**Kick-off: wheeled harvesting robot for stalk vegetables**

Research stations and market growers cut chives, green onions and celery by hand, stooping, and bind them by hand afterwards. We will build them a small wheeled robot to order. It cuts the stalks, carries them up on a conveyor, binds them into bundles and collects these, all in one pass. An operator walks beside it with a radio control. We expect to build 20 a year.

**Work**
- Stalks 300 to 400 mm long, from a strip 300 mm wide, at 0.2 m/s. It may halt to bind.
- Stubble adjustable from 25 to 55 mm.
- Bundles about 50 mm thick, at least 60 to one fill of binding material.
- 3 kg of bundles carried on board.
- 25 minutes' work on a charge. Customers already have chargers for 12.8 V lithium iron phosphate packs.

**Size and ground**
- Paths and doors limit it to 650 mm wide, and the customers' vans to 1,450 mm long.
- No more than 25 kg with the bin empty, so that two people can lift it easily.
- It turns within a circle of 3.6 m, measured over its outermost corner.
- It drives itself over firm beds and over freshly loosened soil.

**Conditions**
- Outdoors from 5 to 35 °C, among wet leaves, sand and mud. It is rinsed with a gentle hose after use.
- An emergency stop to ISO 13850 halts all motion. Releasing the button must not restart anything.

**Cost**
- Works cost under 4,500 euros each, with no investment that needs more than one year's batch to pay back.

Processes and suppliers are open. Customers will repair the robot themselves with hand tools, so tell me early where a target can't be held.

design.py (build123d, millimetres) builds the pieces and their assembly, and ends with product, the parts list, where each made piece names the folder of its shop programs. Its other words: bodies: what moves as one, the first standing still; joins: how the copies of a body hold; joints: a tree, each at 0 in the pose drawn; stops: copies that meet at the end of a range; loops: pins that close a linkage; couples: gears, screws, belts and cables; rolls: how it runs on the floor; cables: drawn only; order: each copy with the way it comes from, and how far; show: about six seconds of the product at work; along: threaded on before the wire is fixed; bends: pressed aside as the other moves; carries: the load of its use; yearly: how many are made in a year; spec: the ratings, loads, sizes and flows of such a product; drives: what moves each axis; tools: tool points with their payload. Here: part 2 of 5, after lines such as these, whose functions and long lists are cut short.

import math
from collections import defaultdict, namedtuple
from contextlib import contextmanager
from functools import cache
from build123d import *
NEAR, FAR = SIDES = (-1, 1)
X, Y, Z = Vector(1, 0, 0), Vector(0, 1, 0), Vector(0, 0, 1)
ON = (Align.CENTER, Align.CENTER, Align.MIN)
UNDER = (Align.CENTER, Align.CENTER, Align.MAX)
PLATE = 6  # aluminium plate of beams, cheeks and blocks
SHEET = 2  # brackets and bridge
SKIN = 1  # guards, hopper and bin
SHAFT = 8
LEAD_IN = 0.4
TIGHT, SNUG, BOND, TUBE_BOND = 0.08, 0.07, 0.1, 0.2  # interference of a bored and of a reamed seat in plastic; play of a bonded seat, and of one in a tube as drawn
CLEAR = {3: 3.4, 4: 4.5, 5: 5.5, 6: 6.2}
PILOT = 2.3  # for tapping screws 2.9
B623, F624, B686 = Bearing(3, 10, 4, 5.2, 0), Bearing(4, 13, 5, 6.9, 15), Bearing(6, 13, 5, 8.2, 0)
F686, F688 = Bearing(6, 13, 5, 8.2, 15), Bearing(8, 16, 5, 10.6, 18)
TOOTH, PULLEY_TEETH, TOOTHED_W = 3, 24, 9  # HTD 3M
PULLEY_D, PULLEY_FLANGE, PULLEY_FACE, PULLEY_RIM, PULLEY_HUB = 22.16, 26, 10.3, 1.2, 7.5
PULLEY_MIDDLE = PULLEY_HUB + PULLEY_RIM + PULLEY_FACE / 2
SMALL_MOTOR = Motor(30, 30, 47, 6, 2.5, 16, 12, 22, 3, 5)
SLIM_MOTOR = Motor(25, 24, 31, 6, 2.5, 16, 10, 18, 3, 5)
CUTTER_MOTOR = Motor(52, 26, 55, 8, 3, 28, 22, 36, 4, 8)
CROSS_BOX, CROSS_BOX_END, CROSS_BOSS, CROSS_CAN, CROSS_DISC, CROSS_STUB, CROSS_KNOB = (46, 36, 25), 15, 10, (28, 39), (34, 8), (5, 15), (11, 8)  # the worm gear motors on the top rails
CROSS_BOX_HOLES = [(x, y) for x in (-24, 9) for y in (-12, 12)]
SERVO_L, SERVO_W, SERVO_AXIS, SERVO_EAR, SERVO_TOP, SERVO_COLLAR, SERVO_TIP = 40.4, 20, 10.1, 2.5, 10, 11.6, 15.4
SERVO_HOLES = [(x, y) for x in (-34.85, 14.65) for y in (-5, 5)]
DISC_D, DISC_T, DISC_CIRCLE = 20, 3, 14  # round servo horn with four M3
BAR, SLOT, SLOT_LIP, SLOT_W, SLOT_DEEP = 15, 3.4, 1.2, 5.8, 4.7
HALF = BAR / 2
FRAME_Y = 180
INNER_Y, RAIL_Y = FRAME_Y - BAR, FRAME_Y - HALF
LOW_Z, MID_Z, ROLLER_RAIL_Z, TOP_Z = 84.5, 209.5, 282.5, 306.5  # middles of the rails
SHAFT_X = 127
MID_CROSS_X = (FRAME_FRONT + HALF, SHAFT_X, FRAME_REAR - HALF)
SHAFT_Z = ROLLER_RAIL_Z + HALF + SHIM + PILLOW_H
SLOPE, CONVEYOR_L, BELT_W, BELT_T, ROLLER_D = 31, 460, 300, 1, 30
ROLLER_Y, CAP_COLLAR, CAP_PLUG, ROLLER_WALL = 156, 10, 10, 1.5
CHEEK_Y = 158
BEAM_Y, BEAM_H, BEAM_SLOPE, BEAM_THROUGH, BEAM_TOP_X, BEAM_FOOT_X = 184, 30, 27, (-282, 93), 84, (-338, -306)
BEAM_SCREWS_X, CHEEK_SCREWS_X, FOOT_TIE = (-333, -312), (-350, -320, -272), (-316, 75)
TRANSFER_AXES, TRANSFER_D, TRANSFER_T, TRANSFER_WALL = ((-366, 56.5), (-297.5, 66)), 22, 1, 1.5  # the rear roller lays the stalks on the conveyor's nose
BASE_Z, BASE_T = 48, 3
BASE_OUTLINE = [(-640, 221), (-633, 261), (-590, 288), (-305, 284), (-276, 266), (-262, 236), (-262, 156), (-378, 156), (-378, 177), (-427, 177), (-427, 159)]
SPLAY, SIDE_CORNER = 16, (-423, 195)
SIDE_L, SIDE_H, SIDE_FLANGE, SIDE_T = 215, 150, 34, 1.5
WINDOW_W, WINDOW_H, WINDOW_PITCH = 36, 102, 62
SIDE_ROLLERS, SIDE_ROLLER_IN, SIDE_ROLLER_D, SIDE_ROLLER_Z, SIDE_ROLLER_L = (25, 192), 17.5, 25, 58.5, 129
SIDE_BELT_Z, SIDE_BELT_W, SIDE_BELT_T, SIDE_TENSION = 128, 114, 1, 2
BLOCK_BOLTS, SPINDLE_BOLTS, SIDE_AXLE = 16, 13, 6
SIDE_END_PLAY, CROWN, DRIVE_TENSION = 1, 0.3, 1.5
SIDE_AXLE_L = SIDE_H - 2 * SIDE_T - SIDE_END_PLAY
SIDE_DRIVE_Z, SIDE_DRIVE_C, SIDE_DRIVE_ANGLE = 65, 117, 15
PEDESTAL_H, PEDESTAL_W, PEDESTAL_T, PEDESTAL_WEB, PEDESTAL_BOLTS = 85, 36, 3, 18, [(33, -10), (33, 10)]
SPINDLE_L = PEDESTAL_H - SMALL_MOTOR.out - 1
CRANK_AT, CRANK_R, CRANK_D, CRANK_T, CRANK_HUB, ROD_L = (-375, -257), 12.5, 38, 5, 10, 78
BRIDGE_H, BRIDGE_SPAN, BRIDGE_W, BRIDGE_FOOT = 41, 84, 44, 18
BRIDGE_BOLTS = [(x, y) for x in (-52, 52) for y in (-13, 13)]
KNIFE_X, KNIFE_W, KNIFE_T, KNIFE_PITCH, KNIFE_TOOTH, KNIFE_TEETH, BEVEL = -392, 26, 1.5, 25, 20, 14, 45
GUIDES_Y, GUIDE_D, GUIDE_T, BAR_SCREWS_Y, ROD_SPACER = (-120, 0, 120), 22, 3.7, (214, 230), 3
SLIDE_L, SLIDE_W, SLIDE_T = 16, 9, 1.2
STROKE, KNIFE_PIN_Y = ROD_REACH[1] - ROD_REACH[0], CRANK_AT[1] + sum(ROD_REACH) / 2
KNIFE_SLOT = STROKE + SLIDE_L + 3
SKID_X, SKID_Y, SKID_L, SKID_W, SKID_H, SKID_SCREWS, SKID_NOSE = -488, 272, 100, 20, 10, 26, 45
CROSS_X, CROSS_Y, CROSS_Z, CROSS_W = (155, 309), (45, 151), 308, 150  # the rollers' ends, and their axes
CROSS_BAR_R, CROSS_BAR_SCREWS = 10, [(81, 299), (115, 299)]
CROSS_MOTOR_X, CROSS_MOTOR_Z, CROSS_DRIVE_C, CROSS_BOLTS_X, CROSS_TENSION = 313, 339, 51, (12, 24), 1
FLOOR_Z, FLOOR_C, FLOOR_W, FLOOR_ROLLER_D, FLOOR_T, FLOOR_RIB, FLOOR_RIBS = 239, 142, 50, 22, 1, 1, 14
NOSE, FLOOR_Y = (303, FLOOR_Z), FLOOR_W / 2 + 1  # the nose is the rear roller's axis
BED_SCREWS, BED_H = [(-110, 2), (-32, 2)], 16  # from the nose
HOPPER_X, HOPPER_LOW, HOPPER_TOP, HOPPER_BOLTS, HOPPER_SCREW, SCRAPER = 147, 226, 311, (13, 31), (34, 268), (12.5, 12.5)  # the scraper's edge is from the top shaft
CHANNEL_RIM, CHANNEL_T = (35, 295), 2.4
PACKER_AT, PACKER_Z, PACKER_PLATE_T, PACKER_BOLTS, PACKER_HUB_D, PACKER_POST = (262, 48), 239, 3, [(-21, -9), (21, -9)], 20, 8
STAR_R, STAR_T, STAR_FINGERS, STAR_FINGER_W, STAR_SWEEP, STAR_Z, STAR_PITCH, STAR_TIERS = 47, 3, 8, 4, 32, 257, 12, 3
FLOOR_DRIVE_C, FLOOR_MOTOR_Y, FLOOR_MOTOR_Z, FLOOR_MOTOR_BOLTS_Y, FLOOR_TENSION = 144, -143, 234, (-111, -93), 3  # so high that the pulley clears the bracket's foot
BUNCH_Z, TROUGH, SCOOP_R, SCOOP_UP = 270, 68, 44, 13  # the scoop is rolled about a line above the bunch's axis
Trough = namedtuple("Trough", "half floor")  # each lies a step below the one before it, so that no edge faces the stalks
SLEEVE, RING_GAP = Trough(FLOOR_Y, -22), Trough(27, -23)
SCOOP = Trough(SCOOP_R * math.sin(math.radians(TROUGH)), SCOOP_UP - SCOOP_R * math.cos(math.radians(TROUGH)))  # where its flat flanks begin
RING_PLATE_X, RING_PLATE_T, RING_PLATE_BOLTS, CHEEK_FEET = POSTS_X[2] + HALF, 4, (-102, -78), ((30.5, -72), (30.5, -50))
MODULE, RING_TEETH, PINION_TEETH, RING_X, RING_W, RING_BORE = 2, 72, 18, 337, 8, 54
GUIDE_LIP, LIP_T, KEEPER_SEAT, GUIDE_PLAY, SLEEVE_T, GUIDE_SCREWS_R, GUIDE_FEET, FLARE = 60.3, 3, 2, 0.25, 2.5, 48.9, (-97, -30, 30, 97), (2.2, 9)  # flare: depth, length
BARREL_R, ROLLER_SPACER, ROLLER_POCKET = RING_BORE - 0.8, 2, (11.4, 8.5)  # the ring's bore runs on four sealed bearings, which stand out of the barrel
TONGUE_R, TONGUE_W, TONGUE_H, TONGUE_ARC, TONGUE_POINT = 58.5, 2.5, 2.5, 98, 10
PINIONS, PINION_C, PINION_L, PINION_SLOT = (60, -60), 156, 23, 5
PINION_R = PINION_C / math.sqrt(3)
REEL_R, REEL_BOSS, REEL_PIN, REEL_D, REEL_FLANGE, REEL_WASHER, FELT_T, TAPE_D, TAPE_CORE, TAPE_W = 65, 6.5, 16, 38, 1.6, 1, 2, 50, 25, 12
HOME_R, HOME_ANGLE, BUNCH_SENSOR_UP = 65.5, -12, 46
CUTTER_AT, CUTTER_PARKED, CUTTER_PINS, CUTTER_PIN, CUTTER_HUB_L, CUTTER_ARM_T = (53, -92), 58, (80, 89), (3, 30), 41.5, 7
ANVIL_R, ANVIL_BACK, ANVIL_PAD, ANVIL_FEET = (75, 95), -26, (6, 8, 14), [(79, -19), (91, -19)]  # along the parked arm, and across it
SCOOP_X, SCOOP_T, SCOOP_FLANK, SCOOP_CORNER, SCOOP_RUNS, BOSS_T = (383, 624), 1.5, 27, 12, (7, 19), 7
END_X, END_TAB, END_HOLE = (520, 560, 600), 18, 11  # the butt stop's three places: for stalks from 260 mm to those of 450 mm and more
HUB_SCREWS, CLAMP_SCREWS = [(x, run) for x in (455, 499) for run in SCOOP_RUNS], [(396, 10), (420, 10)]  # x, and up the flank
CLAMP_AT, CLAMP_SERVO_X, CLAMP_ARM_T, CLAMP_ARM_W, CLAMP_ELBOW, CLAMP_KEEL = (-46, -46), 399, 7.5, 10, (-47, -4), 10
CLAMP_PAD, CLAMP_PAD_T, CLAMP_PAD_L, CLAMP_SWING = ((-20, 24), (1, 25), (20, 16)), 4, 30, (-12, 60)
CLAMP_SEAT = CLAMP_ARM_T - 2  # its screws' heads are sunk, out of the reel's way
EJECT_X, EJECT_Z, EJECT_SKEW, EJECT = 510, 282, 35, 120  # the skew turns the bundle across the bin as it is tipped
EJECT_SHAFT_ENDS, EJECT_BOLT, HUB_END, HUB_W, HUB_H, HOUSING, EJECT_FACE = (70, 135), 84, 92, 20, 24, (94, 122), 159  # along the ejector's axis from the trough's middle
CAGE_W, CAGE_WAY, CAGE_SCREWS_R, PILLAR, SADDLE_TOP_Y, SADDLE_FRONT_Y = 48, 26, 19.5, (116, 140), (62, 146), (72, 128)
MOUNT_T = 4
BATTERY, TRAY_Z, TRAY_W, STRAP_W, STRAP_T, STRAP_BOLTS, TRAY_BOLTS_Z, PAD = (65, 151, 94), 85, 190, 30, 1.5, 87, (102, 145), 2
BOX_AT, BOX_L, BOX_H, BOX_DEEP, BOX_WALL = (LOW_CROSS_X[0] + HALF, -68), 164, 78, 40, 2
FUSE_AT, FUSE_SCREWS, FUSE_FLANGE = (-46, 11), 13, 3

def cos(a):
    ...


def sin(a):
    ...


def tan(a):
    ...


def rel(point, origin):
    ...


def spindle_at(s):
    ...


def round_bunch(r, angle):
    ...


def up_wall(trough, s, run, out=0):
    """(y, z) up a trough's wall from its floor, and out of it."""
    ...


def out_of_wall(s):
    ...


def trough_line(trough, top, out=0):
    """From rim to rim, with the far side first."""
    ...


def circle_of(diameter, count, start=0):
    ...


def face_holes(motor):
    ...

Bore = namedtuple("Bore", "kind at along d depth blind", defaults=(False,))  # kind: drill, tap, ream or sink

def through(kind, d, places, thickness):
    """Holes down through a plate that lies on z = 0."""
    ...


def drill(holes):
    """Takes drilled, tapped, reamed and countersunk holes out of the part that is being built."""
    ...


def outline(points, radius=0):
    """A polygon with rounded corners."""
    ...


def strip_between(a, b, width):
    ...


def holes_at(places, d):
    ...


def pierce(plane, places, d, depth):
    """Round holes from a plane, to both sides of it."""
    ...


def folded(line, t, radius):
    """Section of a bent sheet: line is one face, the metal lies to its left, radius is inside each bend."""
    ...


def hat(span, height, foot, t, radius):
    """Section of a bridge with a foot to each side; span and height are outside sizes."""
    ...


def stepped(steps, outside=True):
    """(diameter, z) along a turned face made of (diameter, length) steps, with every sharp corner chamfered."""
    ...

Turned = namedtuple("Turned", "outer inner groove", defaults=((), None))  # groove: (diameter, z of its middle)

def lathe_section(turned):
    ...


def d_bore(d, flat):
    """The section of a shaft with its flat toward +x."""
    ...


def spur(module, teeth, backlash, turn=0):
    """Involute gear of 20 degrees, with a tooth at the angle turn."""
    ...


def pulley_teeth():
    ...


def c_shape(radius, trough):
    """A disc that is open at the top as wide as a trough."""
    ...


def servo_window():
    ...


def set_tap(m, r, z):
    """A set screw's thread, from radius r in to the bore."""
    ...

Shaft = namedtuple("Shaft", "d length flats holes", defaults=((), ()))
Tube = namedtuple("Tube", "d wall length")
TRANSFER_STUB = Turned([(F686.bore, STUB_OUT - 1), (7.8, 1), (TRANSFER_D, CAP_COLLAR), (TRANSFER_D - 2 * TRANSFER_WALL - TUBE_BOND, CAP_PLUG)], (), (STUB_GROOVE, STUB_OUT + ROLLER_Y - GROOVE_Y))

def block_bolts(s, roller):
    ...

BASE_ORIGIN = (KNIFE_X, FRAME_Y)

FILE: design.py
def make_base(s):
    x0, y0 = spindle_at(s)
    with BuildPart() as base:
        with BuildSketch():
            with Locations((-BASE_ORIGIN[0], -s * BASE_ORIGIN[1])):
                add(outline([(x, s * y) for x, y in BASE_OUTLINE], 2))
                holes_at(block_bolts(s, SIDE_ROLLERS[0]), CLEAR[4])
                with Locations(*block_bolts(s, SIDE_ROLLERS[1])):
                    SlotCenterToCenter(2 * SIDE_TENSION, CLEAR[4], rotation=-s * SPLAY, mode=Mode.SUBTRACT)
                holes_at([(KNIFE_X, s * y) for y in BAR_SCREWS_Y], CLEAR[4])
                holes_at([(SKID_X + way * SKID_SCREWS, s * SKID_Y) for way in (-1, 1)], CLEAR[4])
                for places, m in ((PEDESTAL_BOLTS, 4), ([(0, way * SPINDLE_BOLTS) for way in (-1, 1)], 3)):
                    with Locations(*[(x0 + x, y0 + y) for x, y in places]):
                        SlotCenterToCenter(2 * DRIVE_TENSION, CLEAR[m], rotation=s * SIDE_DRIVE_ANGLE, mode=Mode.SUBTRACT)  # tensions the toothed belt
                holes_at([(x, s * (BEAM_Y + PLATE / 2)) for x in BEAM_SCREWS_X], CLEAR[3])
                holes_at([(x, s * (CHEEK_Y + PLATE / 2)) for x in CHEEK_SCREWS_X], CLEAR[3])
                if s == NEAR:
                    holes_at([(CRANK_AT[0] + x, CRANK_AT[1] + y) for x, y in BRIDGE_BOLTS], CLEAR[4])
                    with Locations((KNIFE_X, KNIFE_PIN_Y + 5)):
                        SlotOverall(60, 18, rotation=90, mode=Mode.SUBTRACT)  # the knife's tail runs here
        extrude(amount=BASE_T)
    return base.part


CUTTER_BAR_HOLES = through("tap", 4, [(0, y) for y in GUIDES_Y] + [(0, s * y) for s in SIDES for y in BAR_SCREWS_Y], PLATE)


def make_cutter_bar():
    with BuildPart() as bar:
        with BuildSketch():
            RectangleRounded(KNIFE_W, 2 * BAR_SCREWS_Y[1] + 16, 4)
            with Locations((0, KNIFE_PIN_Y)):
                SlotCenterToCenter(STROKE, 11, rotation=90, mode=Mode.SUBTRACT)  # the knife pin's nut runs here
        extrude(amount=PLATE)
        drill(CUTTER_BAR_HOLES)
    return bar.part


def tooth_flanks(teeth):
    """Each cutting edge as two points, with the metal to its left."""
    root, tip = -KNIFE_W / 2, -KNIFE_W / 2 - KNIFE_TOOTH
    middles = [(teeth / 2 - 0.5 - k) * KNIFE_PITCH for k in range(teeth)]
    return [edge for y in middles for edge in (((root, y + KNIFE_PITCH / 2 - 1.5), (tip, y + 2)), ((tip, y - 2), (root, y - KNIFE_PITCH / 2 + 1.5)))]


def knife_blank(teeth):
    half = teeth * KNIFE_PITCH / 2
    points = [p for edge in tooth_flanks(teeth) for p in edge]
    with BuildSketch() as blank:
        add(outline([(KNIFE_W / 2, half - 1.5), *points, (KNIFE_W / 2, 1.5 - half)]))
        holes_at([(-KNIFE_W / 2, k * KNIFE_PITCH - half) for k in range(teeth + 1)], 6.6)  # the grinding wheel runs out here
    return blank.sketch


def run_out(edges):
    """The grinding wheel goes 1 mm past both ends of an edge."""
    ways = [(Vector(*b) - Vector(*a)).normalized() for a, b in edges]
    return [(tuple(Vector(*a) - way)[:2], tuple(Vector(*b) + way)[:2]) for (a, b), way in zip(edges, ways)]


def bevels(edges, t, up):
    """Grinds each edge back at the bevel's angle: on top, or underneath."""
    edge_z, face_z = (0, t) if up else (t, 0)
    for a, b in run_out(edges):
        start, way = Vector(*a), (Vector(*b) - Vector(*a)).normalized()
        wedge = [start + Z * edge_z, start + Z * face_z, start + Z * face_z + Z.cross(way) * t / tan(BEVEL)]
        extrude(Face(Wire.make_polygon(wedge)), amount=math.dist(a, b), dir=way, mode=Mode.SUBTRACT)


def make_fixed_knife(sharp=True):
    with BuildPart() as knife:
        with BuildSketch():
            add(knife_blank(KNIFE_TEETH))
            holes_at([(0, GUIDES_Y[1])], 4.1)
            with Locations(*[(0, y) for y in GUIDES_Y[::2]]):
                SlotCenterToCenter(1, 4.2, rotation=90, mode=Mode.SUBTRACT)  # the middle screw alone places it along the bar
            with Locations((0, KNIFE_PIN_Y)):
                SlotCenterToCenter(STROKE, 11, rotation=90, mode=Mode.SUBTRACT)  # the knife pin's nut runs here
        extrude(amount=KNIFE_T)
        if sharp:
            bevels(tooth_flanks(KNIFE_TEETH), KNIFE_T, False)
    return knife.part


def make_moving_knife(sharp=True):
    with BuildPart() as knife:
        with BuildSketch():
            add(knife_blank(KNIFE_TEETH - 1))
            with Locations((0, KNIFE_PIN_Y + 20)):
                SlotCenterToCenter(40, 14, rotation=90)
            holes_at([(0, KNIFE_PIN_Y)], 4.1)
            with Locations(*[(0, y) for y in GUIDES_Y]):
                RectangleRounded(SLIDE_W + 0.25, KNIFE_SLOT, 1, mode=Mode.SUBTRACT)
        extrude(amount=KNIFE_T)
        if sharp:
            bevels(tooth_flanks(KNIFE_TEETH - 1), KNIFE_T, True)
    return knife.part


def make_knife_slide():
    """A bronze block on each guide's screw, on which the moving knife's slot runs."""
    with BuildPart() as slide:
        with BuildSketch():
            RectangleRounded(SLIDE_W, SLIDE_L, 1.5)
            holes_at([(0, 0)], 5.2)
        extrude(amount=SLIDE_T)
    return slide.part


KNIFE_GUIDE = Turned([(GUIDE_D, GUIDE_T)], [(5.1, GUIDE_T)])
CRANK = Turned([(CRANK_D, CRANK_T), (16, CRANK_HUB)], [(SHAFT + 0.02, CRANK_T + CRANK_HUB)])
CRANK_HOLES = through("tap", 4, [(-CRANK_R, 0)], CRANK_T) + [set_tap(4, 8, CRANK_T + CRANK_HUB / 2)]


def make_bridge():
    with BuildPart() as bridge:
        with BuildSketch(Plane.XZ):
            add(hat(BRIDGE_SPAN, BRIDGE_H, BRIDGE_FOOT, SHEET, 3))
        extrude(amount=BRIDGE_W / 2, both=True)
        top = Plane.XY.offset(BRIDGE_H)
        pierce(top, [(0, 0)], CUTTER_MOTOR.boss + 0.2, SHEET)
        pierce(top, face_holes(CUTTER_MOTOR), CLEAR[4], SHEET)
        pierce(Plane.XY, BRIDGE_BOLTS, CLEAR[4], SHEET)
    return bridge.part


def make_pedestal():
    with BuildPart() as pedestal:
        with BuildSketch(Plane.XZ):
            add(folded([(-16, PEDESTAL_H - PEDESTAL_T), (PEDESTAL_WEB, PEDESTAL_H - PEDESTAL_T), (PEDESTAL_WEB, 0), (PEDESTAL_WEB + 24, 0)], PEDESTAL_T, PEDESTAL_T))
        extrude(amount=PEDESTAL_W / 2, both=True)
        top = Plane.XY.offset(PEDESTAL_H)
        pierce(top, [(0, 0)], SMALL_MOTOR.boss + 0.2, PEDESTAL_T)
        pierce(top, face_holes(SMALL_MOTOR), CLEAR[3], PEDESTAL_T)
        pierce(Plane.XY, PEDESTAL_BOLTS, CLEAR[4], PEDESTAL_T)
    return pedestal.part


def make_side_frame(s):
    """x runs forward along the wall; the far one's flanges point to +y, the near one is its mirror image."""
    with BuildPart() as frame:
        with BuildSketch(Plane.YZ):
            add(folded([(SIDE_FLANGE, SIDE_H), (0, SIDE_H), (0, 0), (SIDE_FLANGE, 0)], SIDE_T, SIDE_T))
        extrude(amount=SIDE_L)
        with BuildSketch(Plane.XZ):
            with Locations((SIDE_L / 2, SIDE_H / 2)), GridLocations(WINDOW_PITCH, 0, 3, 1):
                RectangleRounded(WINDOW_W, WINDOW_H, 1)
            with Locations((0, SIDE_DRIVE_Z - BASE_Z)):
                RectangleRounded(2 * SIDE_ROLLERS[0], TOOTHED_W + 3, 2)  # the toothed belt comes out here
        extrude(amount=-SIDE_T, mode=Mode.SUBTRACT)
        with BuildSketch():
            with Locations(*[(SIDE_ROLLERS[0] + way * BLOCK_BOLTS, SIDE_ROLLER_IN) for way in (-1, 1)]):
                Circle(CLEAR[4] / 2)
            with Locations(*[(SIDE_ROLLERS[1] + way * BLOCK_BOLTS, SIDE_ROLLER_IN) for way in (-1, 1)]):
                SlotCenterToCenter(2 * SIDE_TENSION, CLEAR[4])
        extrude(amount=SIDE_H, mode=Mode.SUBTRACT)
        if s == NEAR:
            mirror(about=Plane.XZ, mode=Mode.REPLACE)
    return frame.part


AXLE_BLOCK_HOLES = through("ream", SIDE_AXLE + 0.03, [(0, 0)], PLATE) + through("tap", 4, [(way * BLOCK_BOLTS, 0) for way in (-1, 1)], PLATE)
SPINDLE_BLOCK_HOLES = through("ream", F688.outside, [(0, 0)], PLATE) + through("tap", 3, [(way * SPINDLE_BOLTS, 0) for way in (-1, 1)], PLATE)


def make_axle_block():
    with BuildPart() as block:
        with BuildSketch():
            SlotCenterToCenter(2 * BLOCK_BOLTS - 2, 14)
        extrude(amount=PLATE)
        drill(AXLE_BLOCK_HOLES)
    return block.part


def make_spindle_block():
    with BuildPart() as block:
        with BuildSketch():
            SlotOverall(PEDESTAL_W, 23)
        extrude(amount=PLATE)
        drill(SPINDLE_BLOCK_HOLES)
    return block.part


SIDE_AXLE_SIZES = Shaft(SIDE_AXLE, SIDE_AXLE_L)
SPINDLE = Shaft(SHAFT, SPINDLE_L, [(20, SPINDLE_L)])


def two_seats(length):
    """A bore with a 686 bearing pressed into each end."""
    return [(B686.outside - TIGHT, B686.width), (11, length - 2 * B686.width), (B686.outside - TIGHT, B686.width)]


IDLER_ROLLER = Turned([(SIDE_ROLLER_D, SIDE_ROLLER_L)], two_seats(SIDE_ROLLER_L))


def make_drive_roller():
    """The side belt's rear roller, crowned to keep the belt up, with the toothed belt's teeth at its foot."""
    teeth_z = SIDE_DRIVE_Z - SIDE_ROLLER_Z - PULLEY_FACE / 2
    low, r = teeth_z + PULLEY_FACE, SIDE_ROLLER_D / 2
    with BuildPart() as roller:
        Cylinder(PULLEY_FLANGE / 2, teeth_z, align=ON)
        with BuildSketch(Plane.XY.offset(teeth_z)):
            add(pulley_teeth())
        extrude(amount=PULLEY_FACE)
        with BuildSketch(Plane.XZ):
            with BuildLine():
                ThreePointArc((r - CROWN, low), (r, (low + SIDE_ROLLER_L) / 2), (r - CROWN, SIDE_ROLLER_L))
                Polyline((r - CROWN, SIDE_ROLLER_L), (0, SIDE_ROLLER_L), (0, low), (r - CROWN, low))
            make_face()
        revolve(axis=Axis.Z)
        revolve(bore_section(two_seats(SIDE_ROLLER_L)), Axis.Z, mode=Mode.SUBTRACT)
    return roller.part


def bore_section(steps):
    line = [(d / 2, z) for d, z in stepped(steps, False)]
    return Plane.XZ * outline(line + [(0, line[-1][1]), (0, 0)])


SKID_HOLES = through("tap", 4, [(way * SKID_SCREWS, 0) for way in (-1, 1)], SKID_H)


def make_skid():
    nose = SKID_H * tan(SKID_NOSE)
    with BuildPart() as skid:
        with BuildSketch(Plane.XZ):
            add(outline([(nose - SKID_L / 2, 0), (SKID_L / 2 - nose, 0), (SKID_L / 2, SKID_H), (-SKID_L / 2, SKID_H)]))
        extrude(amount=SKID_W / 2, both=True)
        drill(SKID_HOLES)
    return skid.part


# ================================================================ feed; cheeks and bed are drawn from the floor belt's nose
FLOOR_TAIL = (NOSE[0] - FLOOR_C, FLOOR_Z)
FLOOR_MOTOR_AT = (NOSE[0] + math.sqrt(FLOOR_DRIVE_C ** 2 - (FLOOR_MOTOR_Z - FLOOR_Z) ** 2), FLOOR_MOTOR_Z)
PULLEY_OFF_FACE = SHEET + 2.5 + PULLEY_MIDDLE
FLOOR_PULLEY_Y = FLOOR_MOTOR_Y + PULLEY_OFF_FACE
FLOOR_ROLLER_L, FLOOR_OUTER_Y = FLOOR_W - 2, FLOOR_Y + PLATE
FLOOR_ROLLER = Turned([(FLOOR_ROLLER_D, FLOOR_ROLLER_L)], [(SHAFT + 0.02, FLOOR_ROLLER_L)])
FLOOR_ROLLER_HOLES = [set_tap(4, FLOOR_ROLLER_D / 2, FLOOR_ROLLER_L / 2)]
FLOOR_SHAFT_Y = round(FLOOR_PULLEY_Y - 7)
FLOOR_SHAFT = Shaft(SHAFT, FLOOR_OUTER_Y - FLOOR_SHAFT_Y, [(0, 23), (-FLOOR_SHAFT_Y - 5, -FLOOR_SHAFT_Y + 5)])
TAIL_SHAFT = Shaft(SHAFT, 2 * FLOOR_OUTER_Y, [(FLOOR_OUTER_Y - 5, FLOOR_OUTER_Y + 5)])
STARS_Z = [STAR_Z + k * STAR_PITCH for k in range(STAR_TIERS)]
PACKER_HUB_Z = PACKER_Z + 2 * PACKER_PLATE_T


def cheek_seats(s):
    return [Bore("ream", (x, s * FLOOR_OUTER_Y, 0), (0, -s, 0), F688.outside - SNUG, PLATE) for x in (0, -FLOOR_C)]


def make_hopper_cheek(s):
    """One wall of the channel. It carries the floor rollers and a packer, whose fingers reach through its slots and are stripped there."""
    r, front, rear, up = FLOOR_ROLLER_D / 2, HOPPER_X - NOSE[0], RING_PLATE_X - NOSE[0], BUNCH_Z - FLOOR_Z
    (rim_y, rim_z), low = rel(CHANNEL_RIM, (0, FLOOR_Z)), up + CHEEK_FEET[0][1] - 6
    (packer_x, packer_y), seat = rel(PACKER_AT, (NOSE[0], 0)), PACKER_Z + PACKER_PLATE_T - FLOOR_Z
    with BuildPart() as cheek:
        with BuildSketch(Plane.XZ.offset(-FLOOR_Y)):
            add(outline([(front, -r), (-30, -r), (rear - 14, low), (rear, low), (rear, r), (front, r)]))
        extrude(amount=-PLATE)
        with BuildSketch(Plane.YZ.offset(front)):
            add(outline([(FLOOR_Y, r), (FLOOR_Y + CHANNEL_T, r), (rim_y + CHANNEL_T, rim_z), (rim_y, rim_z)]))
        extrude(amount=rear - front)
        with BuildSketch(*[Plane.XY.offset(z - FLOOR_Z - 1) for z in STARS_Z]):
            add(outline([(packer_x - STAR_R - 1, FLOOR_Y), (packer_x + STAR_R + 4, FLOOR_Y), (packer_x + STAR_R, rim_y + CHANNEL_T), (packer_x - STAR_R - 1, rim_y + CHANNEL_T)]))
        extrude(amount=STAR_T + 2, mode=Mode.SUBTRACT)
        for x, y in PACKER_BOLTS:
            with Locations((packer_x + x, FLOOR_OUTER_Y, seat)):
                Box(9, packer_y + y + 4.5 - FLOOR_OUTER_Y, r - seat, align=(Align.CENTER, Align.MIN, Align.MIN))
            pierce(Plane.XY, [(packer_x + x, packer_y + y)], PILOT, r)
        with Locations(Plane((front, HOPPER_SCREW[0], HOPPER_SCREW[1] - FLOOR_Z), z_dir=-X), *[Plane((rear, y, up + z), z_dir=X) for y, z in CHEEK_FEET]):
            Cylinder(4, 11, align=UNDER)
            Cylinder(PILOT / 2, 9, align=UNDER, mode=Mode.SUBTRACT)
        pierce(Plane.XZ.offset(-FLOOR_Y), BED_SCREWS, 3.2, PLATE)
        drill(cheek_seats(FAR))
        if s == NEAR:
            mirror(about=Plane.XZ, mode=Mode.REPLACE)
    return cheek.part


def make_floor_bed():
    """The floor belt slides on its top."""
    top, ends = FLOOR_ROLLER_D / 2 - 0.2, FLOOR_ROLLER_D / 2 + 2
    with BuildPart() as bed:
        with Locations((-FLOOR_C / 2, 0, top)):
            Box(FLOOR_C - 2 * ends, 2 * FLOOR_Y, 3, align=UNDER)
            Box(BED_SCREWS[1][0] - BED_SCREWS[0][0] + 10, 2 * FLOOR_Y, BED_H, align=UNDER)
        with Locations((-FLOOR_C / 2, 0, top - 3)):
            Box(BED_SCREWS[1][0] - BED_SCREWS[0][0] - 10, 2 * FLOOR_Y - 5, BED_H, align=UNDER, mode=Mode.SUBTRACT)
        pierce(Plane.XZ, BED_SCREWS, PILOT, FLOOR_Y)
    return bed.part


def make_hopper():
    """The channel's front wall, hung between the roller rails; it carries the front of cheeks and cross belts, and its lip scrapes the conveyor belt."""
    top, low = ROLLER_RAIL_Z + 6, ROLLER_RAIL_Z - 9
    edge = (SHAFT_X + SCRAPER[0] - HOPPER_X, SHAFT_Z + SCRAPER[1])
    reach, corner = HOPPER_BOLTS[1] + 7, INNER_Y - 4 * SKIN
    half = [(FLOOR_OUTER_Y, HOPPER_LOW), (BELT_W / 2 - 30, low), (corner, low), (corner, top), (BELT_W / 2, top), (BELT_W / 2, HOPPER_TOP - 4)]
    with BuildPart() as hopper:
        with BuildSketch(Plane.YZ):
            add(outline(half + [(-y, z) for y, z in half[::-1]]))
            holes_at([(s * y, z) for s in SIDES for y, z in (HOPPER_SCREW, *CROSS_BAR_SCREWS)], CLEAR[3])
        extrude(amount=-SKIN)
        with BuildSketch(Plane.XZ):
            add(folded([(0, HOPPER_TOP - 6), (0, HOPPER_TOP), edge], SKIN, SKIN))
        extrude(amount=BELT_W / 2, both=True)
        with BuildSketch(Plane.XY.offset(low)):
            add(folded([(reach, INNER_Y), (-SKIN, INNER_Y), (-SKIN, corner - 2)], SKIN, SKIN))
            add(folded([(-SKIN, 2 - corner), (-SKIN, -INNER_Y), (reach, -INNER_Y)], SKIN, SKIN))
        extrude(amount=top - low)
        pierce(Plane.XZ, [(x, ROLLER_RAIL_Z) for x in HOPPER_BOLTS], CLEAR[3], INNER_Y)
    return hopper.part


def make_packer_plate():
    """Hangs under the cheek's lugs with its edge against the cheek; y points outward from the motor's shaft."""
    inner, half, r = FLOOR_OUTER_Y - PACKER_AT[1], PACKER_BOLTS[1][0] + 6, SLIM_MOTOR.d / 2
    with BuildPart() as plate:
        with BuildSketch():
            add(outline([(-half, inner), (half, inner), (half, -3), (r, r), (-r, r), (-half, -3)], 3))
            holes_at([(0, 0)], SLIM_MOTOR.boss + 0.2)
            holes_at(face_holes(SLIM_MOTOR) + PACKER_BOLTS, CLEAR[3])
        extrude(amount=PACKER_PLATE_T)
    return plate.part


def make_packer_hub():
    """On the motor's flatted shaft; the stars and their spacers are stacked on its square post."""
    height = STARS_Z[-1] + STAR_T - PACKER_HUB_Z
    with BuildPart() as hub:
        Cylinder(PACKER_HUB_D / 2, STAR_Z - PACKER_HUB_Z, align=ON)
        Box(PACKER_POST, PACKER_POST, height, align=ON)
        chamfer(hub.edges().group_by(Axis.Z)[-1], LEAD_IN)
        extrude(d_bore(SLIM_MOTOR.shaft + BOND, SLIM_MOTOR.flat + BOND / 2), amount=PACKER_Z + SLIM_MOTOR.out - PACKER_HUB_Z, mode=Mode.SUBTRACT)
        Cone(SLIM_MOTOR.shaft / 2 + 0.6, SLIM_MOTOR.flat - 0.1, 1.2, align=ON, mode=Mode.SUBTRACT)
        pierce(Plane.XY.offset(height), [(0, 0)], PILOT, 11)
    return hub.part


def make_packer_spacer():
    with BuildPart() as spacer:
        with BuildSketch():
            Circle(PACKER_HUB_D / 2)
            Rectangle(PACKER_POST + 0.4, PACKER_POST + 0.4, mode=Mode.SUBTRACT)
        extrude(amount=STAR_PITCH - STAR_T)
    return spacer.part


def make_packer_star():
    """Soft fingers, swept back: they draw loose stalks along, and fold away over those that stand at the butt stop."""
    tip = STAR_R - STAR_FINGER_W / 2
    with BuildLine() as finger:
        ThreePointArc(*((r * cos(a), -r * sin(a)) for r, a in ((PACKER_HUB_D / 2, 0), (2 * tip / 3, STAR_SWEEP * 0.4), (tip, STAR_SWEEP))))
    with BuildPart() as star:
        with BuildSketch():
            Circle(PACKER_HUB_D / 2 + 2)
            with PolarLocations(0, STAR_FINGERS):
                SlotArc(finger.edges()[0], STAR_FINGER_W)
            Rectangle(PACKER_POST, PACKER_POST, mode=Mode.SUBTRACT)
        extrude(amount=STAR_T)
    return star.part


CROSS_C, CROSS_MIDDLE = CROSS_Y[1] - CROSS_Y[0], (sum(CROSS_Y) / 2, CROSS_Z)
CROSS_MOTOR_Y = CROSS_Y[1] - math.sqrt(CROSS_DRIVE_C ** 2 - (CROSS_MOTOR_Z - CROSS_Z) ** 2)
CROSS_PULLEY_X = CROSS_MOTOR_X + PULLEY_OFF_FACE
DRIVE_STUB_OUT, DRIVE_STUB_FLAT = 28, 19
CROSS_TUBE = Tube(TRANSFER_D, TRANSFER_WALL, CROSS_X[1] - CROSS_X[0] - 2 * CAP_COLLAR)
PLAIN_STUB = TRANSFER_STUB._replace(groove=None)
DRIVE_STUB = Turned([(F686.bore, DRIVE_STUB_OUT - 1), *TRANSFER_STUB.outer[1:]])
CROSS_BAR_SEATS = through("ream", F686.outside - SNUG, [(way * CROSS_C / 2, 0) for way in (-1, 1)], PLATE)


def make_drive_stub():
    with BuildPart() as stub:
        revolve(lathe_section(DRIVE_STUB), Axis.Z)
        with Locations((SMALL_MOTOR.flat, 0, 0)):
            Box(F686.bore, F686.bore, DRIVE_STUB_FLAT, align=(Align.MIN, Align.CENTER, Align.MIN), mode=Mode.SUBTRACT)
    return stub.part


def make_cross_bar():
    """Holds one end of both rollers of a cross belt, and lies lower than the belt's top."""
    holes = [rel(place, CROSS_MIDDLE) for place in CROSS_BAR_SCREWS]
    with BuildPart() as bar:
        with BuildSketch():
            SlotCenterToCenter(CROSS_C, 2 * CROSS_BAR_R)
            add(strip_between(*holes, 10))
            holes_at(holes, PILOT)
        extrude(amount=PLATE)
        drill(CROSS_BAR_SEATS)
    return bar.part


def make_cross_motor_bracket(s):
    """x runs rearward from the motor's face, y from its shaft, z up from the top rail; the motor slides in it to tension its belt."""
    up, half = CROSS_MOTOR_Z - TOP_Z - HALF, CROSS_BOX[1] / 2
    inner, outer = INNER_Y + 0.5 - CROSS_MOTOR_Y, FRAME_Y - 0.5 - CROSS_MOTOR_Y
    with BuildPart() as bracket:
        with BuildSketch(Plane.XZ.offset(-inner)):
            add(folded([(0, up - half), (0, 0), (CROSS_BOLTS_X[1] + 7, 0)], SHEET, SHEET))
        extrude(amount=inner - outer)
        with BuildSketch(Plane.YZ) as wall:
            add(outline([(-CROSS_BOX_END, up - half), (outer, up - half), (outer, up), (inner - 12, up + half), (-CROSS_BOX_END, up + half)]))
            fillet([v for v in wall.vertices() if v.X < 0 or v.Y > up - 1], 4)
            for places, d in (([(0, 0)], CROSS_BOSS + 0.4), (CROSS_BOX_HOLES, CLEAR[3])):
                with Locations(*[(-x, up + z) for x, z in places]):
                    SlotCenterToCenter(2 * CROSS_TENSION, d, mode=Mode.SUBTRACT)
        extrude(amount=SHEET)
        pierce(Plane.XY, [(x, RAIL_Y - CROSS_MOTOR_Y) for x in CROSS_BOLTS_X], CLEAR[3], SHEET)
        if s == NEAR:
            mirror(about=Plane.XZ, mode=Mode.REPLACE)
    return bracket.part


def make_floor_motor_mount():
    """x runs rearward, y inward from the motor's face, z up from the cross member; it slides to tension the belt."""
    up, foot = FLOOR_MOTOR_Z - MID_Z - HALF, FLOOR_MOTOR_BOLTS_Y[1] - FLOOR_MOTOR_Y + 7
    with BuildPart() as mount:
        with BuildSketch(Plane.YZ.offset(-20)):
            add(folded([(0, up + 12), (0, 0), (foot, 0)], SHEET, SHEET))
        extrude(amount=32)
        pierce(Plane.XZ, [(0, up)], SLIM_MOTOR.boss + 0.2, SHEET)
        pierce(Plane.XZ, [(x, up + z) for x, z in face_holes(SLIM_MOTOR)], CLEAR[3], SHEET)
        with BuildSketch():
            with Locations(*[(MID_CROSS_X[2] - FLOOR_MOTOR_AT[0], y - FLOOR_MOTOR_Y) for y in FLOOR_MOTOR_BOLTS_Y]):
                SlotCenterToCenter(2 * FLOOR_TENSION, CLEAR[3])
        extrude(amount=SHEET, mode=Mode.SUBTRACT)
    return mount.part


# ================================================================ tape head; pieces have their z along the robot and y up
RING_PLATE_REAR = RING_PLATE_X + RING_PLATE_T
DRIVE_PINION_AT, IDLE_PINION_AT = (round_bunch(PINION_R, a) for a in PINIONS)
GUIDE_SCREWS = [round_bunch(GUIDE_SCREWS_R, a) for a in GUIDE_FEET]
CHEEK_SCREWS = [(s * y, z) for s in SIDES for y, z in CHEEK_FEET]
BAR_SCREWS = [(s * y, z - BUNCH_Z) for s in SIDES for y, z in CROSS_BAR_SCREWS]
RING_MOTOR_HOLES = [(DRIVE_PINION_AT[0] + y, DRIVE_PINION_AT[1] + z) for y, z in face_holes(SMALL_MOTOR)]
CUTTER_SERVO_HOLES = [(CUTTER_AT[0] + y, CUTTER_AT[1] + z) for y, z in SERVO_HOLES]
ANVIL_SCREWS = [(CUTTER_AT[0] + r * cos(CUTTER_PARKED) - t * sin(CUTTER_PARKED), CUTTER_AT[1] + r * sin(CUTTER_PARKED) + t * cos(CUTTER_PARKED)) for r, t in ANVIL_FEET]
RING_PLATE_HOLES = (through("tap", 3, GUIDE_SCREWS, RING_PLATE_T) + through("tap", 4, CUTTER_SERVO_HOLES, RING_PLATE_T) + through("tap", 8, [round_bunch(HOME_R, HOME_ANGLE)], RING_PLATE_T)
                    + through("sink", CLEAR[3], RING_MOTOR_HOLES, RING_PLATE_T))


def make_ring_plate():
    low, arm, (side, top) = RING_PLATE_BOLTS[0] - 7, RING_PLATE_BOLTS[1] + 7, (v + 7 for v in BAR_SCREWS[-1])
    corners = [(-FRAME_Y, low), (FRAME_Y, low), (FRAME_Y, arm), (126, arm), (126, -17), (104, -5), (side, top - 14), (side, top), (-side, top), (-side, top - 14), (-92, -15), (-92, arm), (-FRAME_Y, arm)]
    with BuildPart() as plate:
        with BuildSketch():
            add(outline(corners, 4))
            add(outline(trough_line(Trough(RING_GAP.half, SLEEVE.floor - SLEEVE_T - 0.5), 2 * top)), mode=Mode.SUBTRACT)
            holes_at([(s * RAIL_Y, z) for s in SIDES for z in RING_PLATE_BOLTS], CLEAR[3])
            holes_at(CHEEK_SCREWS + ANVIL_SCREWS + BAR_SCREWS, 3.2)
            holes_at([DRIVE_PINION_AT], SMALL_MOTOR.boss + 0.2)
            with Locations(IDLE_PINION_AT):
                SlotCenterToCenter(PINION_SLOT, 5.2, rotation=PINIONS[1], mode=Mode.SUBTRACT)  # round the ring: it tensions the belt and keeps the mesh
            with Locations(CUTTER_AT):
                add(servo_window(), mode=Mode.SUBTRACT)
            with Locations(*[(y, sum(RING_PLATE_BOLTS) / 2) for y in (-132, -76, 118)]):
                SlotOverall(48, 20, mode=Mode.SUBTRACT)
            holes_at([(s * 76, 2) for s in SIDES], 30)
        extrude(amount=RING_PLATE_T)
        drill(RING_PLATE_HOLES)
    return plate.part


def flare_ends(trough, z, way, depth, length):
    """Slopes a C-shaped piece's face at z toward both of its ends; way points into the piece."""
    for s in SIDES:
        ramp = [Vector(*up_wall(trough, s, 25, out), z + way * down) for out, down in ((-1, 0), (length, 0), (-1, depth * (1 + 1 / length)))]
        extrude(Face(Wire.make_polygon(ramp)), amount=70, dir=(s * cos(TROUGH), sin(TROUGH), 0), mode=Mode.SUBTRACT)

def make_tape_ring():
    """The guide's tongue runs in the groove in its front face; both ends are led back in after they have crossed the gap."""
    inner, outer = (TONGUE_R + way * (TONGUE_W / 2 + GUIDE_PLAY) for way in (-1, 1))
    with BuildPart() as ring:
        with BuildSketch() as section:
            add(spur(MODULE, RING_TEETH, 0.25, 180 / RING_TEETH))
            Circle(RING_BORE, mode=Mode.SUBTRACT)
            add(outline(trough_line(RING_GAP, 2 * RING_BORE)), mode=Mode.SUBTRACT)
            chamfer([v for v in section.vertices() if abs(math.hypot(v.X, v.Y) - RING_BORE) < 0.01 and v.Y > 10], 2)
        extrude(amount=RING_W)
        with BuildSketch():
            Circle(outer)
            Circle(inner, mode=Mode.SUBTRACT)
            for s in SIDES:
                add(outline([round_bunch(r, s * a) for r, a in ((inner + 0.2, 106), (outer - 0.2, 106), (outer + 3, 128), (inner - 3, 128))]))
        extrude(amount=TONGUE_H + 2 * GUIDE_PLAY, mode=Mode.SUBTRACT)
        for z, way in ((0, 1), (RING_W, -1)):
            flare_ends(RING_GAP, z, way, 1.5, 5)
        with Locations((0, -REEL_R, RING_W)):
            Cylinder(4.2, REEL_BOSS, align=ON)
        with Locations(round_bunch(HOME_R, HOME_ANGLE)):
            Cylinder(3.1, 3.3, align=ON, mode=Mode.SUBTRACT)  # home magnet
        pierce(Plane.XY.offset(RING_W), [(0, -REEL_R)], 5, RING_W)  # heat-set insert M4
    return ring.part


LIP_Z, KEEPER_Z = RING_X - GUIDE_PLAY - RING_PLATE_REAR, RING_X + RING_W + GUIDE_PLAY - RING_PLATE_REAR
BUNCH_SENSOR_AT = Vector(*up_wall(SLEEVE, FAR, BUNCH_SENSOR_UP), (LIP_Z - LIP_T) / 2)


def make_ring_guide():
    """Stands on the ring plate. The stalks slide through its sleeve, which covers the belt and meets the floor belt's nose; the ring rolls on bearings in its barrel's pockets."""
    top, nose = HOPPER_TOP - BUNCH_Z, (NOSE[1] - BUNCH_Z, NOSE[0] - RING_PLATE_REAR)
    with BuildLine() as tongue:
        for r, way in ((TONGUE_R - TONGUE_W / 2, 1), (TONGUE_R + TONGUE_W / 2, -1)):
            ThreePointArc(*(round_bunch(r, a) for a in (-TONGUE_ARC, 0, TONGUE_ARC)))
        for s in SIDES:
            Polyline(*(round_bunch(TONGUE_R + out, s * (TONGUE_ARC + on)) for out, on in ((-TONGUE_W / 2, 0), (-0.45, TONGUE_POINT), (0.45, TONGUE_POINT), (TONGUE_W / 2, 0))))
    with BuildPart() as guide:
        with BuildSketch(Plane.XY.offset(LIP_Z)):
            add(c_shape(GUIDE_LIP, SLEEVE))
        extrude(amount=-LIP_T)
        flare_ends(SLEEVE, LIP_Z, -1, *FLARE)
        with BuildSketch(Plane.XY.offset(LIP_Z)):
            make_face(tongue.edges())
        extrude(amount=TONGUE_H)
        with BuildSketch(Plane.XY.offset(LIP_Z - LIP_T)) as barrel:
            add(c_shape(BARREL_R, SLEEVE))
            fillet(barrel.vertices().group_by(Axis.Y)[-1], 2)
        extrude(amount=KEEPER_Z - LIP_Z + LIP_T)
        pierce(Plane.XY.offset(KEEPER_Z), GUIDE_SCREWS, *ROLLER_POCKET)
        with BuildSketch():
            add(outline(trough_line(SLEEVE, top, SLEEVE_T)))
            add(outline(trough_line(SLEEVE, top)), mode=Mode.SUBTRACT)
        extrude(amount=LIP_Z - LIP_T)
        with Locations((0, SLEEVE.floor, 0)):
            Box(FLOOR_W + 1, SLEEVE_T, 6.5, align=(Align.CENTER, Align.MAX, Align.MAX))
        pierce(Plane.YZ, [nose], FLOOR_ROLLER_D + 2 * (FLOOR_T + FLOOR_RIB) + 1.6, FLOOR_Y)
        with Locations(*GUIDE_SCREWS):
            Cylinder(4, LIP_Z - LIP_T, align=ON)
        with Locations(Plane(BUNCH_SENSOR_AT, x_dir=Z, z_dir=out_of_wall(FAR))):
            Box(LIP_Z - LIP_T, 13, 10, align=ON)
        pierce(Plane.XY, GUIDE_SCREWS, CLEAR[3], KEEPER_Z)
        pierce(Plane(BUNCH_SENSOR_AT + out_of_wall(FAR) * 5, z_dir=out_of_wall(FAR)), [(0, 0)], 8 + TUBE_BOND, 5)
    return guide.part


def make_ring_keeper():
    gap = Trough(SLEEVE.half + 0.5, SLEEVE.floor - 0.5)
    with BuildPart() as keeper:
        with BuildSketch():
            add(c_shape(GUIDE_LIP, gap))
        extrude(amount=LIP_T)
        flare_ends(SLEEVE, 0, 1, *FLARE)
        with BuildSketch():
            add(c_shape(BARREL_R, gap))  # a flat land on the barrel, under the screws
        extrude(amount=LIP_T)
        pierce(Plane.XY, GUIDE_SCREWS, CLEAR[3], LIP_T)
        pierce(Plane.XY.offset(LIP_T), GUIDE_SCREWS, 6.2, LIP_T - KEEPER_SEAT)
    return keeper.part


PINION_X = RING_PLATE_REAR + 1 + PINION_L
PINION_FACE_Z = PINION_L - PULLEY_RIM - PULLEY_FACE


def make_pinion(driven):
    """Pinion and pulley in one: on the motor's flatted shaft, or on two bearings."""
    with BuildPart() as pinion:
        extrude(spur(MODULE, PINION_TEETH, 0.25), amount=PINION_FACE_Z - PULLEY_RIM)
        Cylinder(PULLEY_FLANGE / 2, PINION_FACE_Z, align=ON)
        with BuildSketch(Plane.XY.offset(PINION_FACE_Z)):
            add(pulley_teeth())
        extrude(amount=PULLEY_FACE)
        with Locations((0, 0, PINION_L)):
            Cylinder(PULLEY_FLANGE / 2, PULLEY_RIM, align=UNDER)
        if driven:
            extrude(d_bore(SMALL_MOTOR.shaft + BOND, SMALL_MOTOR.flat + BOND / 2), amount=PINION_L, mode=Mode.SUBTRACT)
        else:
            revolve(bore_section(two_seats(PINION_L)), Axis.Z, mode=Mode.SUBTRACT)
    return pinion.part


REEL_L = REEL_FLANGE + TAPE_W
REEL_HUB = Turned([(REEL_D, REEL_FLANGE), (TAPE_CORE - 0.2, TAPE_W - 0.4)], [(5.1, REEL_L - 0.4)])  # the felt clamps the roll against its flange
TAPE_Z = RING_X + RING_W + REEL_BOSS + REEL_FLANGE + TAPE_W / 2 - RING_PLATE_REAR
BLADE_T, BLADE_L, BLADE_W, BLADE_POINT, BLADE_SCREWS = 0.5, 22, 18, 4, (-3, 3)
DISC_SCREWS = circle_of(DISC_CIRCLE, 4, 45)
CUTTER_SEAT = CUTTER_HUB_L - 4.5
CUTTER_PIN_HOLES = [Bore("ream", (r, 0, CUTTER_HUB_L), (0, 0, -1), CUTTER_PIN[0] - SNUG, CUTTER_ARM_T) for r in CUTTER_PINS]


def make_tape_knife_arm():
    """The ring lays the tape round its two pins; they draw it out to the anvil, clamp the roll's end on the pad and push the rest over the blade."""
    with BuildPart() as arm:
        Cylinder(DISC_D / 2 + 1.5, CUTTER_HUB_L, align=ON)
        with BuildSketch(Plane.XY.offset(CUTTER_HUB_L)):
            add(outline([(0, -9), (CUTTER_PINS[0], -4), (CUTTER_PINS[0], 4), (0, 9)]))
            add(strip_between(*((r, 0) for r in CUTTER_PINS), 8))
        extrude(amount=-CUTTER_ARM_T)
        pierce(Plane.XY, DISC_SCREWS, CLEAR[3], CUTTER_HUB_L)
        pierce(Plane.XY.offset(CUTTER_HUB_L), DISC_SCREWS, 6, CUTTER_HUB_L - CUTTER_SEAT)
        pierce(Plane.XY, [(0, 0)], 6.2, CUTTER_HUB_L)
        drill(CUTTER_PIN_HOLES)
    return arm.part


BLADE_R, PAD_FACE = (sum(CUTTER_PINS) - BLADE_T) / 2, -CUTTER_PIN[0] / 2 - 0.5
BLADE_Y = PAD_FACE - 0.5 - (BLADE_L - 6)  # its point stays below the pad's face


def make_tape_anvil():
    """Drawn from the arm's axis. The blade lies between the pad and a guard, where no finger fits."""
    (inner, outer), seat = ANVIL_R, PAD_FACE - ANVIL_PAD[1]
    low, high = TAPE_Z - BLADE_W / 2 - 0.5, TAPE_Z + BLADE_W / 2 + 0.5
    with BuildPart() as anvil:
        extrude(outline([(inner, ANVIL_BACK), (outer, ANVIL_BACK), (outer, seat), (inner, seat)]), amount=low)
        with BuildSketch(Plane.XY.offset(low - 3)):
            add(outline([(inner, ANVIL_BACK), (BLADE_R, ANVIL_BACK), (BLADE_R, seat), (inner, seat)]))
            add(outline([(outer - 3, ANVIL_BACK), (outer, ANVIL_BACK), (outer, PAD_FACE + 1), (outer - 3, PAD_FACE + 1)]))
        extrude(amount=high - low + 3)
        screws_at = [(BLADE_Y + y, TAPE_Z) for y in BLADE_SCREWS]
        pierce(Plane.YZ.offset(BLADE_R), screws_at, PILOT, 7)
        with BuildSketch(Plane.YZ.offset(outer)):
            add(strip_between(*screws_at, 6.4))  # the blade's screws go in here
        extrude(amount=-3, mode=Mode.SUBTRACT)
        pierce(Plane.XY, ANVIL_FEET, PILOT, 10)
    return anvil.part


BLADE_FRONT = [(BLADE_L - 6 - BLADE_POINT, -BLADE_W / 2), (BLADE_L - 6, 0), (BLADE_L - 6 - BLADE_POINT, BLADE_W / 2)]
BLADE_EDGES = list(zip(BLADE_FRONT, BLADE_FRONT[1:]))


def make_tape_blade(sharp=True):
    """Its point pierces the tape's middle."""
    with BuildPart() as blade:
        with BuildSketch():
            add(outline([(-6, -BLADE_W / 2), *BLADE_FRONT, (-6, BLADE_W / 2)]))
            holes_at([(x, 0) for x in BLADE_SCREWS], 3.1)
        extrude(amount=BLADE_T)
        if sharp:
            bevels(BLADE_EDGES, BLADE_T, True)
    return blade.part


# ================================================================ scoop and ejector; z along the robot and y up
EJECT_WAY = Vector(-sin(EJECT_SKEW), cos(EJECT_SKEW))


def on_scoop(s, places, origin, out=0):
    """Places on a wall of the scoop, given as x and the run up the wall."""
    return [Vector(*up_wall(SCOOP, s, run, out), x - origin) for x, run in places]


def wall_boss(s, places, origin, margin=6):
    """A pad outside the scoop's wall that takes tapping screws from inside."""
    (front, rear), (low, high) = ((min(v) - margin, max(v) + margin) for v in zip(*places))
    with BuildSketch(Plane.XY.offset(front - origin)) as section:
        add(outline([up_wall(SCOOP, s, run, SCOOP_T + out) for run, out in ((low, 0), (high, 0), (high, BOSS_T), (low, BOSS_T))]))
    extrude(section.sketch, amount=rear - front, dir=Z)


def wall_pilots(s, places, origin):
    drill([Bore("drill", tuple(place), tuple(out_of_wall(s)), PILOT, BOSS_T) for place in on_scoop(s, places, origin, SCOOP_T)])


END_SCREWS = [(x + END_HOLE, run) for x in END_X for run in SCOOP_RUNS]
SCOOP_SCREWS = {NEAR: CLAMP_SCREWS, FAR: END_SCREWS + HUB_SCREWS}


def scoop_vee(out=0):
    """The flanks from the far rim to the near one, drawn on until they meet."""
    return [up_wall(SCOOP, FAR, SCOOP_FLANK, out), (0, SCOOP_UP - (SCOOP_R + out) / cos(TROUGH)), up_wall(SCOOP, NEAR, SCOOP_FLANK, out)]


def scoop_hollow(out):
    with BuildSketch() as hollow:
        add(outline(scoop_vee(out)))
        fillet(hollow.vertices().sort_by(Axis.Y)[0], SCOOP_R + out)
    return hollow.sketch


def make_scoop():
    """A polished trough, rolled round between two short flanks."""
    with BuildPart() as scoop:
        extrude(folded(scoop_vee(), SCOOP_T, SCOOP_R), amount=SCOOP_X[0] - SCOOP_X[1])
        fillet([edge for edge in scoop.edges().filter_by(GeomType.LINE) if edge.length < 2 * SCOOP_T], SCOOP_CORNER)
        for s in SIDES:
            for place in on_scoop(s, SCOOP_SCREWS[s], SCOOP_X[1]):
                pierce(Plane(place, z_dir=out_of_wall(s)), [(0, 0)], CLEAR[3], 2 * SCOOP_T)
    return scoop.part


def make_scoop_end():
    """Stops the stalks' butts; its tab is bolted to the far flank where the crop's length asks."""
    flank, bend = Plane((*up_wall(SCOOP, FAR, 0), 0), x_dir=out_of_wall(FAR), z_dir=out_of_wall(FAR).cross(Z)), 3 * SCOOP_T
    with BuildPart() as end:
        with BuildSketch():
            add(scoop_hollow(-0.5))
            add(outline([up_wall(SCOOP, FAR, way * SCOOP_R, out) for way, out in ((-1, -bend), (1, -bend), (1, 0), (-1, 0))]), mode=Mode.SUBTRACT)
        extrude(amount=SCOOP_T)
        with BuildSketch(flank):
            add(folded([(-bend, 0), (0, 0), (0, END_TAB)], SCOOP_T, SCOOP_T))
        extrude(amount=-SCOOP_FLANK)
        for run in SCOOP_RUNS:
            pierce(Plane((*up_wall(SCOOP, FAR, run), END_HOLE), z_dir=out_of_wall(FAR)), [(0, 0)], CLEAR[3], 2 * SCOOP_T)
    return end.part


def make_scoop_hub():
    """On the scoop's far wall; a bolt pins it to the ejector's shaft."""
    axis = Plane((0, EJECT_Z - BUNCH_Z, 0), x_dir=(-sin(EJECT_SKEW), 0, -cos(EJECT_SKEW)), z_dir=(cos(EJECT_SKEW), 0, -sin(EJECT_SKEW)))
    with BuildPart() as hub:
        with BuildSketch(axis):
            RectangleRounded(HUB_W, HUB_H, 3)
        extrude(amount=HUB_END)
        split(bisect_by=Plane((*up_wall(SCOOP, FAR, 0, SCOOP_T), 0), z_dir=out_of_wall(FAR)))
        wall_boss(FAR, HUB_SCREWS, EJECT_X)
        wall_pilots(FAR, HUB_SCREWS, EJECT_X)
        with Locations(axis.offset(HUB_END)):
            Cylinder(SHAFT / 2 + 0.1, HUB_END - EJECT_SHAFT_ENDS[0] + 0.5, align=UNDER, mode=Mode.SUBTRACT)
            Cone(SHAFT / 2, SHAFT / 2 + 0.6, 0.6, align=UNDER, mode=Mode.SUBTRACT)
        pierce(Plane(axis.offset(EJECT_BOLT).origin, z_dir=Y), [(0, 0)], 3.2, HUB_H / 2)
    return hub.part


CLAMP_SERVO_HOLES = [(CLAMP_AT[0] - y, CLAMP_AT[1] + z) for y, z in SERVO_HOLES]


def make_clamp_mount():
    """A saddle under the scoop's mouth that holds the clamp's servo; its keel rests on the rear cross member."""
    outer, low, rest = CLAMP_AT[0] - 20, CLAMP_AT[1] - SERVO_W / 2 - 4, MID_Z + HALF - BUNCH_Z
    top, half = up_wall(SCOOP, NEAR, CLAMP_SCREWS[0][1], SCOOP_T + BOSS_T - 1), CLAMP_KEEL / 2
    with BuildPart() as mount:
        with BuildSketch():
            add(outline([(outer, low), (half, low), (half, top[1]), top, (outer, CLAMP_AT[1] + SERVO_W / 2)]))
            with Locations(Location(CLAMP_AT, 180)):
                add(servo_window(), mode=Mode.SUBTRACT)
            holes_at(CLAMP_SERVO_HOLES, PILOT)
        extrude(amount=BOSS_T)
        with Locations((0, rest, 0)):
            Box(CLAMP_KEEL, -rest, MID_CROSS_X[2] - SLOT / 2 - CLAMP_SERVO_X, align=(Align.CENTER, Align.MIN, Align.MIN))
        extrude(scoop_hollow(SCOOP_T), amount=SCOOP_R, mode=Mode.SUBTRACT)
        wall_boss(NEAR, CLAMP_SCREWS, CLAMP_SERVO_X, 8)
        wall_pilots(NEAR, CLAMP_SCREWS, CLAMP_SERVO_X)
    return mount.part


def make_bunch_clamp():
    """Closes round the heap just behind the tape, and holds the bundle in the scoop until it hangs over the bin."""
    arch = [rel(point, CLAMP_AT) for point in CLAMP_PAD]
    with BuildLine() as pad:
        ThreePointArc(*arch)
    with BuildLine() as arm:
        ThreePointArc((0, 0), rel(CLAMP_ELBOW, CLAMP_AT), (arch[0][0] + CLAMP_ARM_W, arch[0][1] + CLAMP_ARM_W / 2))
    with BuildPart() as clamp:
        with BuildSketch():
            SlotArc(pad.edges()[0], CLAMP_PAD_T)
        extrude(amount=CLAMP_PAD_L)
        with BuildSketch():
            Circle(DISC_D / 2 + 1)
            SlotArc(arm.edges()[0], CLAMP_ARM_W)
            holes_at(DISC_SCREWS, CLEAR[3])
            holes_at([(0, 0)], 6.2)
        extrude(amount=CLAMP_ARM_T)
        pierce(Plane.XY, DISC_SCREWS, 6, CLAMP_ARM_T - CLAMP_SEAT)
    return clamp.part


EJECT_SHAFT = Shaft(SHAFT, EJECT_SHAFT_ENDS[1] - EJECT_SHAFT_ENDS[0], (), [Bore("drill", (SHAFT / 2, 0, EJECT_BOLT - EJECT_SHAFT_ENDS[0]), (-1, 0, 0), 3.1, SHAFT)])
EJECTOR_SEAT = [Bore("ream", tuple(EJECT_WAY * HOUSING[0]), tuple(EJECT_WAY), F688.outside - SNUG, HOUSING[1] - HOUSING[0])]
CAGE_SCREWS = [round_bunch(CAGE_SCREWS_R, a) for a in (-90, 0, 90)]
EJECTOR_PLATE_HOLES = through("sink", CLEAR[3], face_holes(SMALL_MOTOR), MOUNT_T)


def make_ejector_mount():
    """A saddle on the rear cross member, with both bearings in one bore and a cage for the coupling; x rearward, z up."""
    axis, low = Plane((0, 0, 0), x_dir=Z.cross(EJECT_WAY), z_dir=EJECT_WAY), MID_Z + HALF - EJECT_Z
    front, cage_end = MID_CROSS_X[2] - HALF - EJECT_X, EJECT_FACE - MOUNT_T
    with BuildPart() as mount:
        with BuildSketch(axis.offset(HOUSING[1] - 12)):
            with Locations((0, 8)):
                RectangleRounded(CAGE_W, CAGE_W / 2 + 8, 5, align=(Align.CENTER, Align.MAX))
        extrude(amount=cage_end - HOUSING[1] + 12)
        with BuildSketch(axis.offset(HOUSING[1])):
            with Locations((0, CAGE_WAY / 2)):
                RectangleRounded(CAGE_WAY, 2 * CAGE_WAY, CAGE_WAY / 2 - 0.5)
        extrude(amount=cage_end - HOUSING[1], mode=Mode.SUBTRACT)
        with BuildSketch(axis.offset(HOUSING[0])):
            Circle(HUB_H / 2)
            Rectangle(HUB_H, CAGE_W / 2, align=(Align.CENTER, Align.MAX))
        extrude(amount=HOUSING[1] - HOUSING[0])
        with BuildSketch(Plane((0, 0, 0), x_dir=EJECT_WAY, z_dir=EJECT_WAY.cross(Z))):
            add(outline([(HOUSING[0], -CAGE_W / 2), (PILLAR[0], low), (PILLAR[1], low), (PILLAR[1] - 10, -CAGE_W / 2)]))
        extrude(amount=HUB_H / 2, both=True)
        with BuildSketch(Plane.XZ.offset(6 - SADDLE_TOP_Y[0])):
            add(outline([(front + x, low + z) for x, z in ((0, 0), (BAR, 0), (BAR, PLATE), (-PLATE, PLATE), (-PLATE, -BAR), (0, -BAR))]))
        extrude(amount=SADDLE_TOP_Y[0] - SADDLE_TOP_Y[1] - 12)
        pierce(Plane.XY.offset(low), [(front + HALF, y) for y in SADDLE_TOP_Y], CLEAR[3], PLATE)
        pierce(Plane.YZ.offset(front), [(y, low - HALF) for y in SADDLE_FRONT_Y], CLEAR[3], PLATE)
        pierce(axis.offset(cage_end), CAGE_SCREWS, PILOT, 10)
        drill(EJECTOR_SEAT)
    return mount.part


def make_ejector_plate():
    with BuildPart() as plate:
        with BuildSketch():
            add(outline([(-CAGE_W / 2, -CAGE_W / 2), (CAGE_W / 2, -CAGE_W / 2), (CAGE_W / 2, SMALL_MOTOR.d / 2), (-CAGE_W / 2, SMALL_MOTOR.d / 2)], 5))
            holes_at([(0, 0)], SMALL_MOTOR.boss + 0.2)
            holes_at(CAGE_SCREWS, 3.2)
        extrude(amount=MOUNT_T)
        drill(EJECTOR_PLATE_HOLES)
    return plate.part


# ================================================================ electrics
def make_battery_tray():
    """Hangs on the bin's far wall, where the battery loads the driven wheels against the header and offsets the cutter drive."""
    up = [z - TRAY_Z for z in TRAY_BOLTS_Z]
    with BuildPart() as tray:
        with BuildSketch(Plane.XZ):
            add(folded([(0, up[1] + STRAP_W / 2), (0, 0), (BATTERY[0] + STRAP_T, 0)], STRAP_T, STRAP_T))
        extrude(amount=TRAY_W / 2, both=True)
        pierce(Plane.YZ, [(s * STRAP_BOLTS, z) for s in SIDES for z in up], CLEAR[4], STRAP_T)
        for plane, middle in ((Plane.XY, (BATTERY[0] / 2 + 3, 0)), (Plane((0, 0, 0), x_dir=Z, z_dir=X), (up[1] / 2 + 8, 0))):
            with BuildSketch(plane):
                with Locations(middle), GridLocations(0, 70, 1, 2):
                    RectangleRounded(40, 56, 8)
            extrude(amount=STRAP_T, mode=Mode.SUBTRACT)
    return tray.part


def make_battery_strap():
    span = BATTERY[1] + 2 + 2 * STRAP_T
    with BuildPart() as strap:
        with BuildSketch(Plane.YZ):
            add(hat(span, BATTERY[0] + PAD + STRAP_T, (TRAY_W - span) / 2, STRAP_T, STRAP_T))
        extrude(amount=STRAP_W / 2, both=True)
        pierce(Plane.XY, [(0, s * STRAP_BOLTS) for s in SIDES], CLEAR[4], STRAP_T)
    return strap.part


FUSE_HOLES = [(FUSE_AT[0], FUSE_AT[1] + way * FUSE_SCREWS) for way in (-1, 1)]
BOX_INSIDE_L = BOX_L - 2 * BOX_WALL
FROM_FLOOR = (Align.CENTER, Align.MIN, Align.MIN)
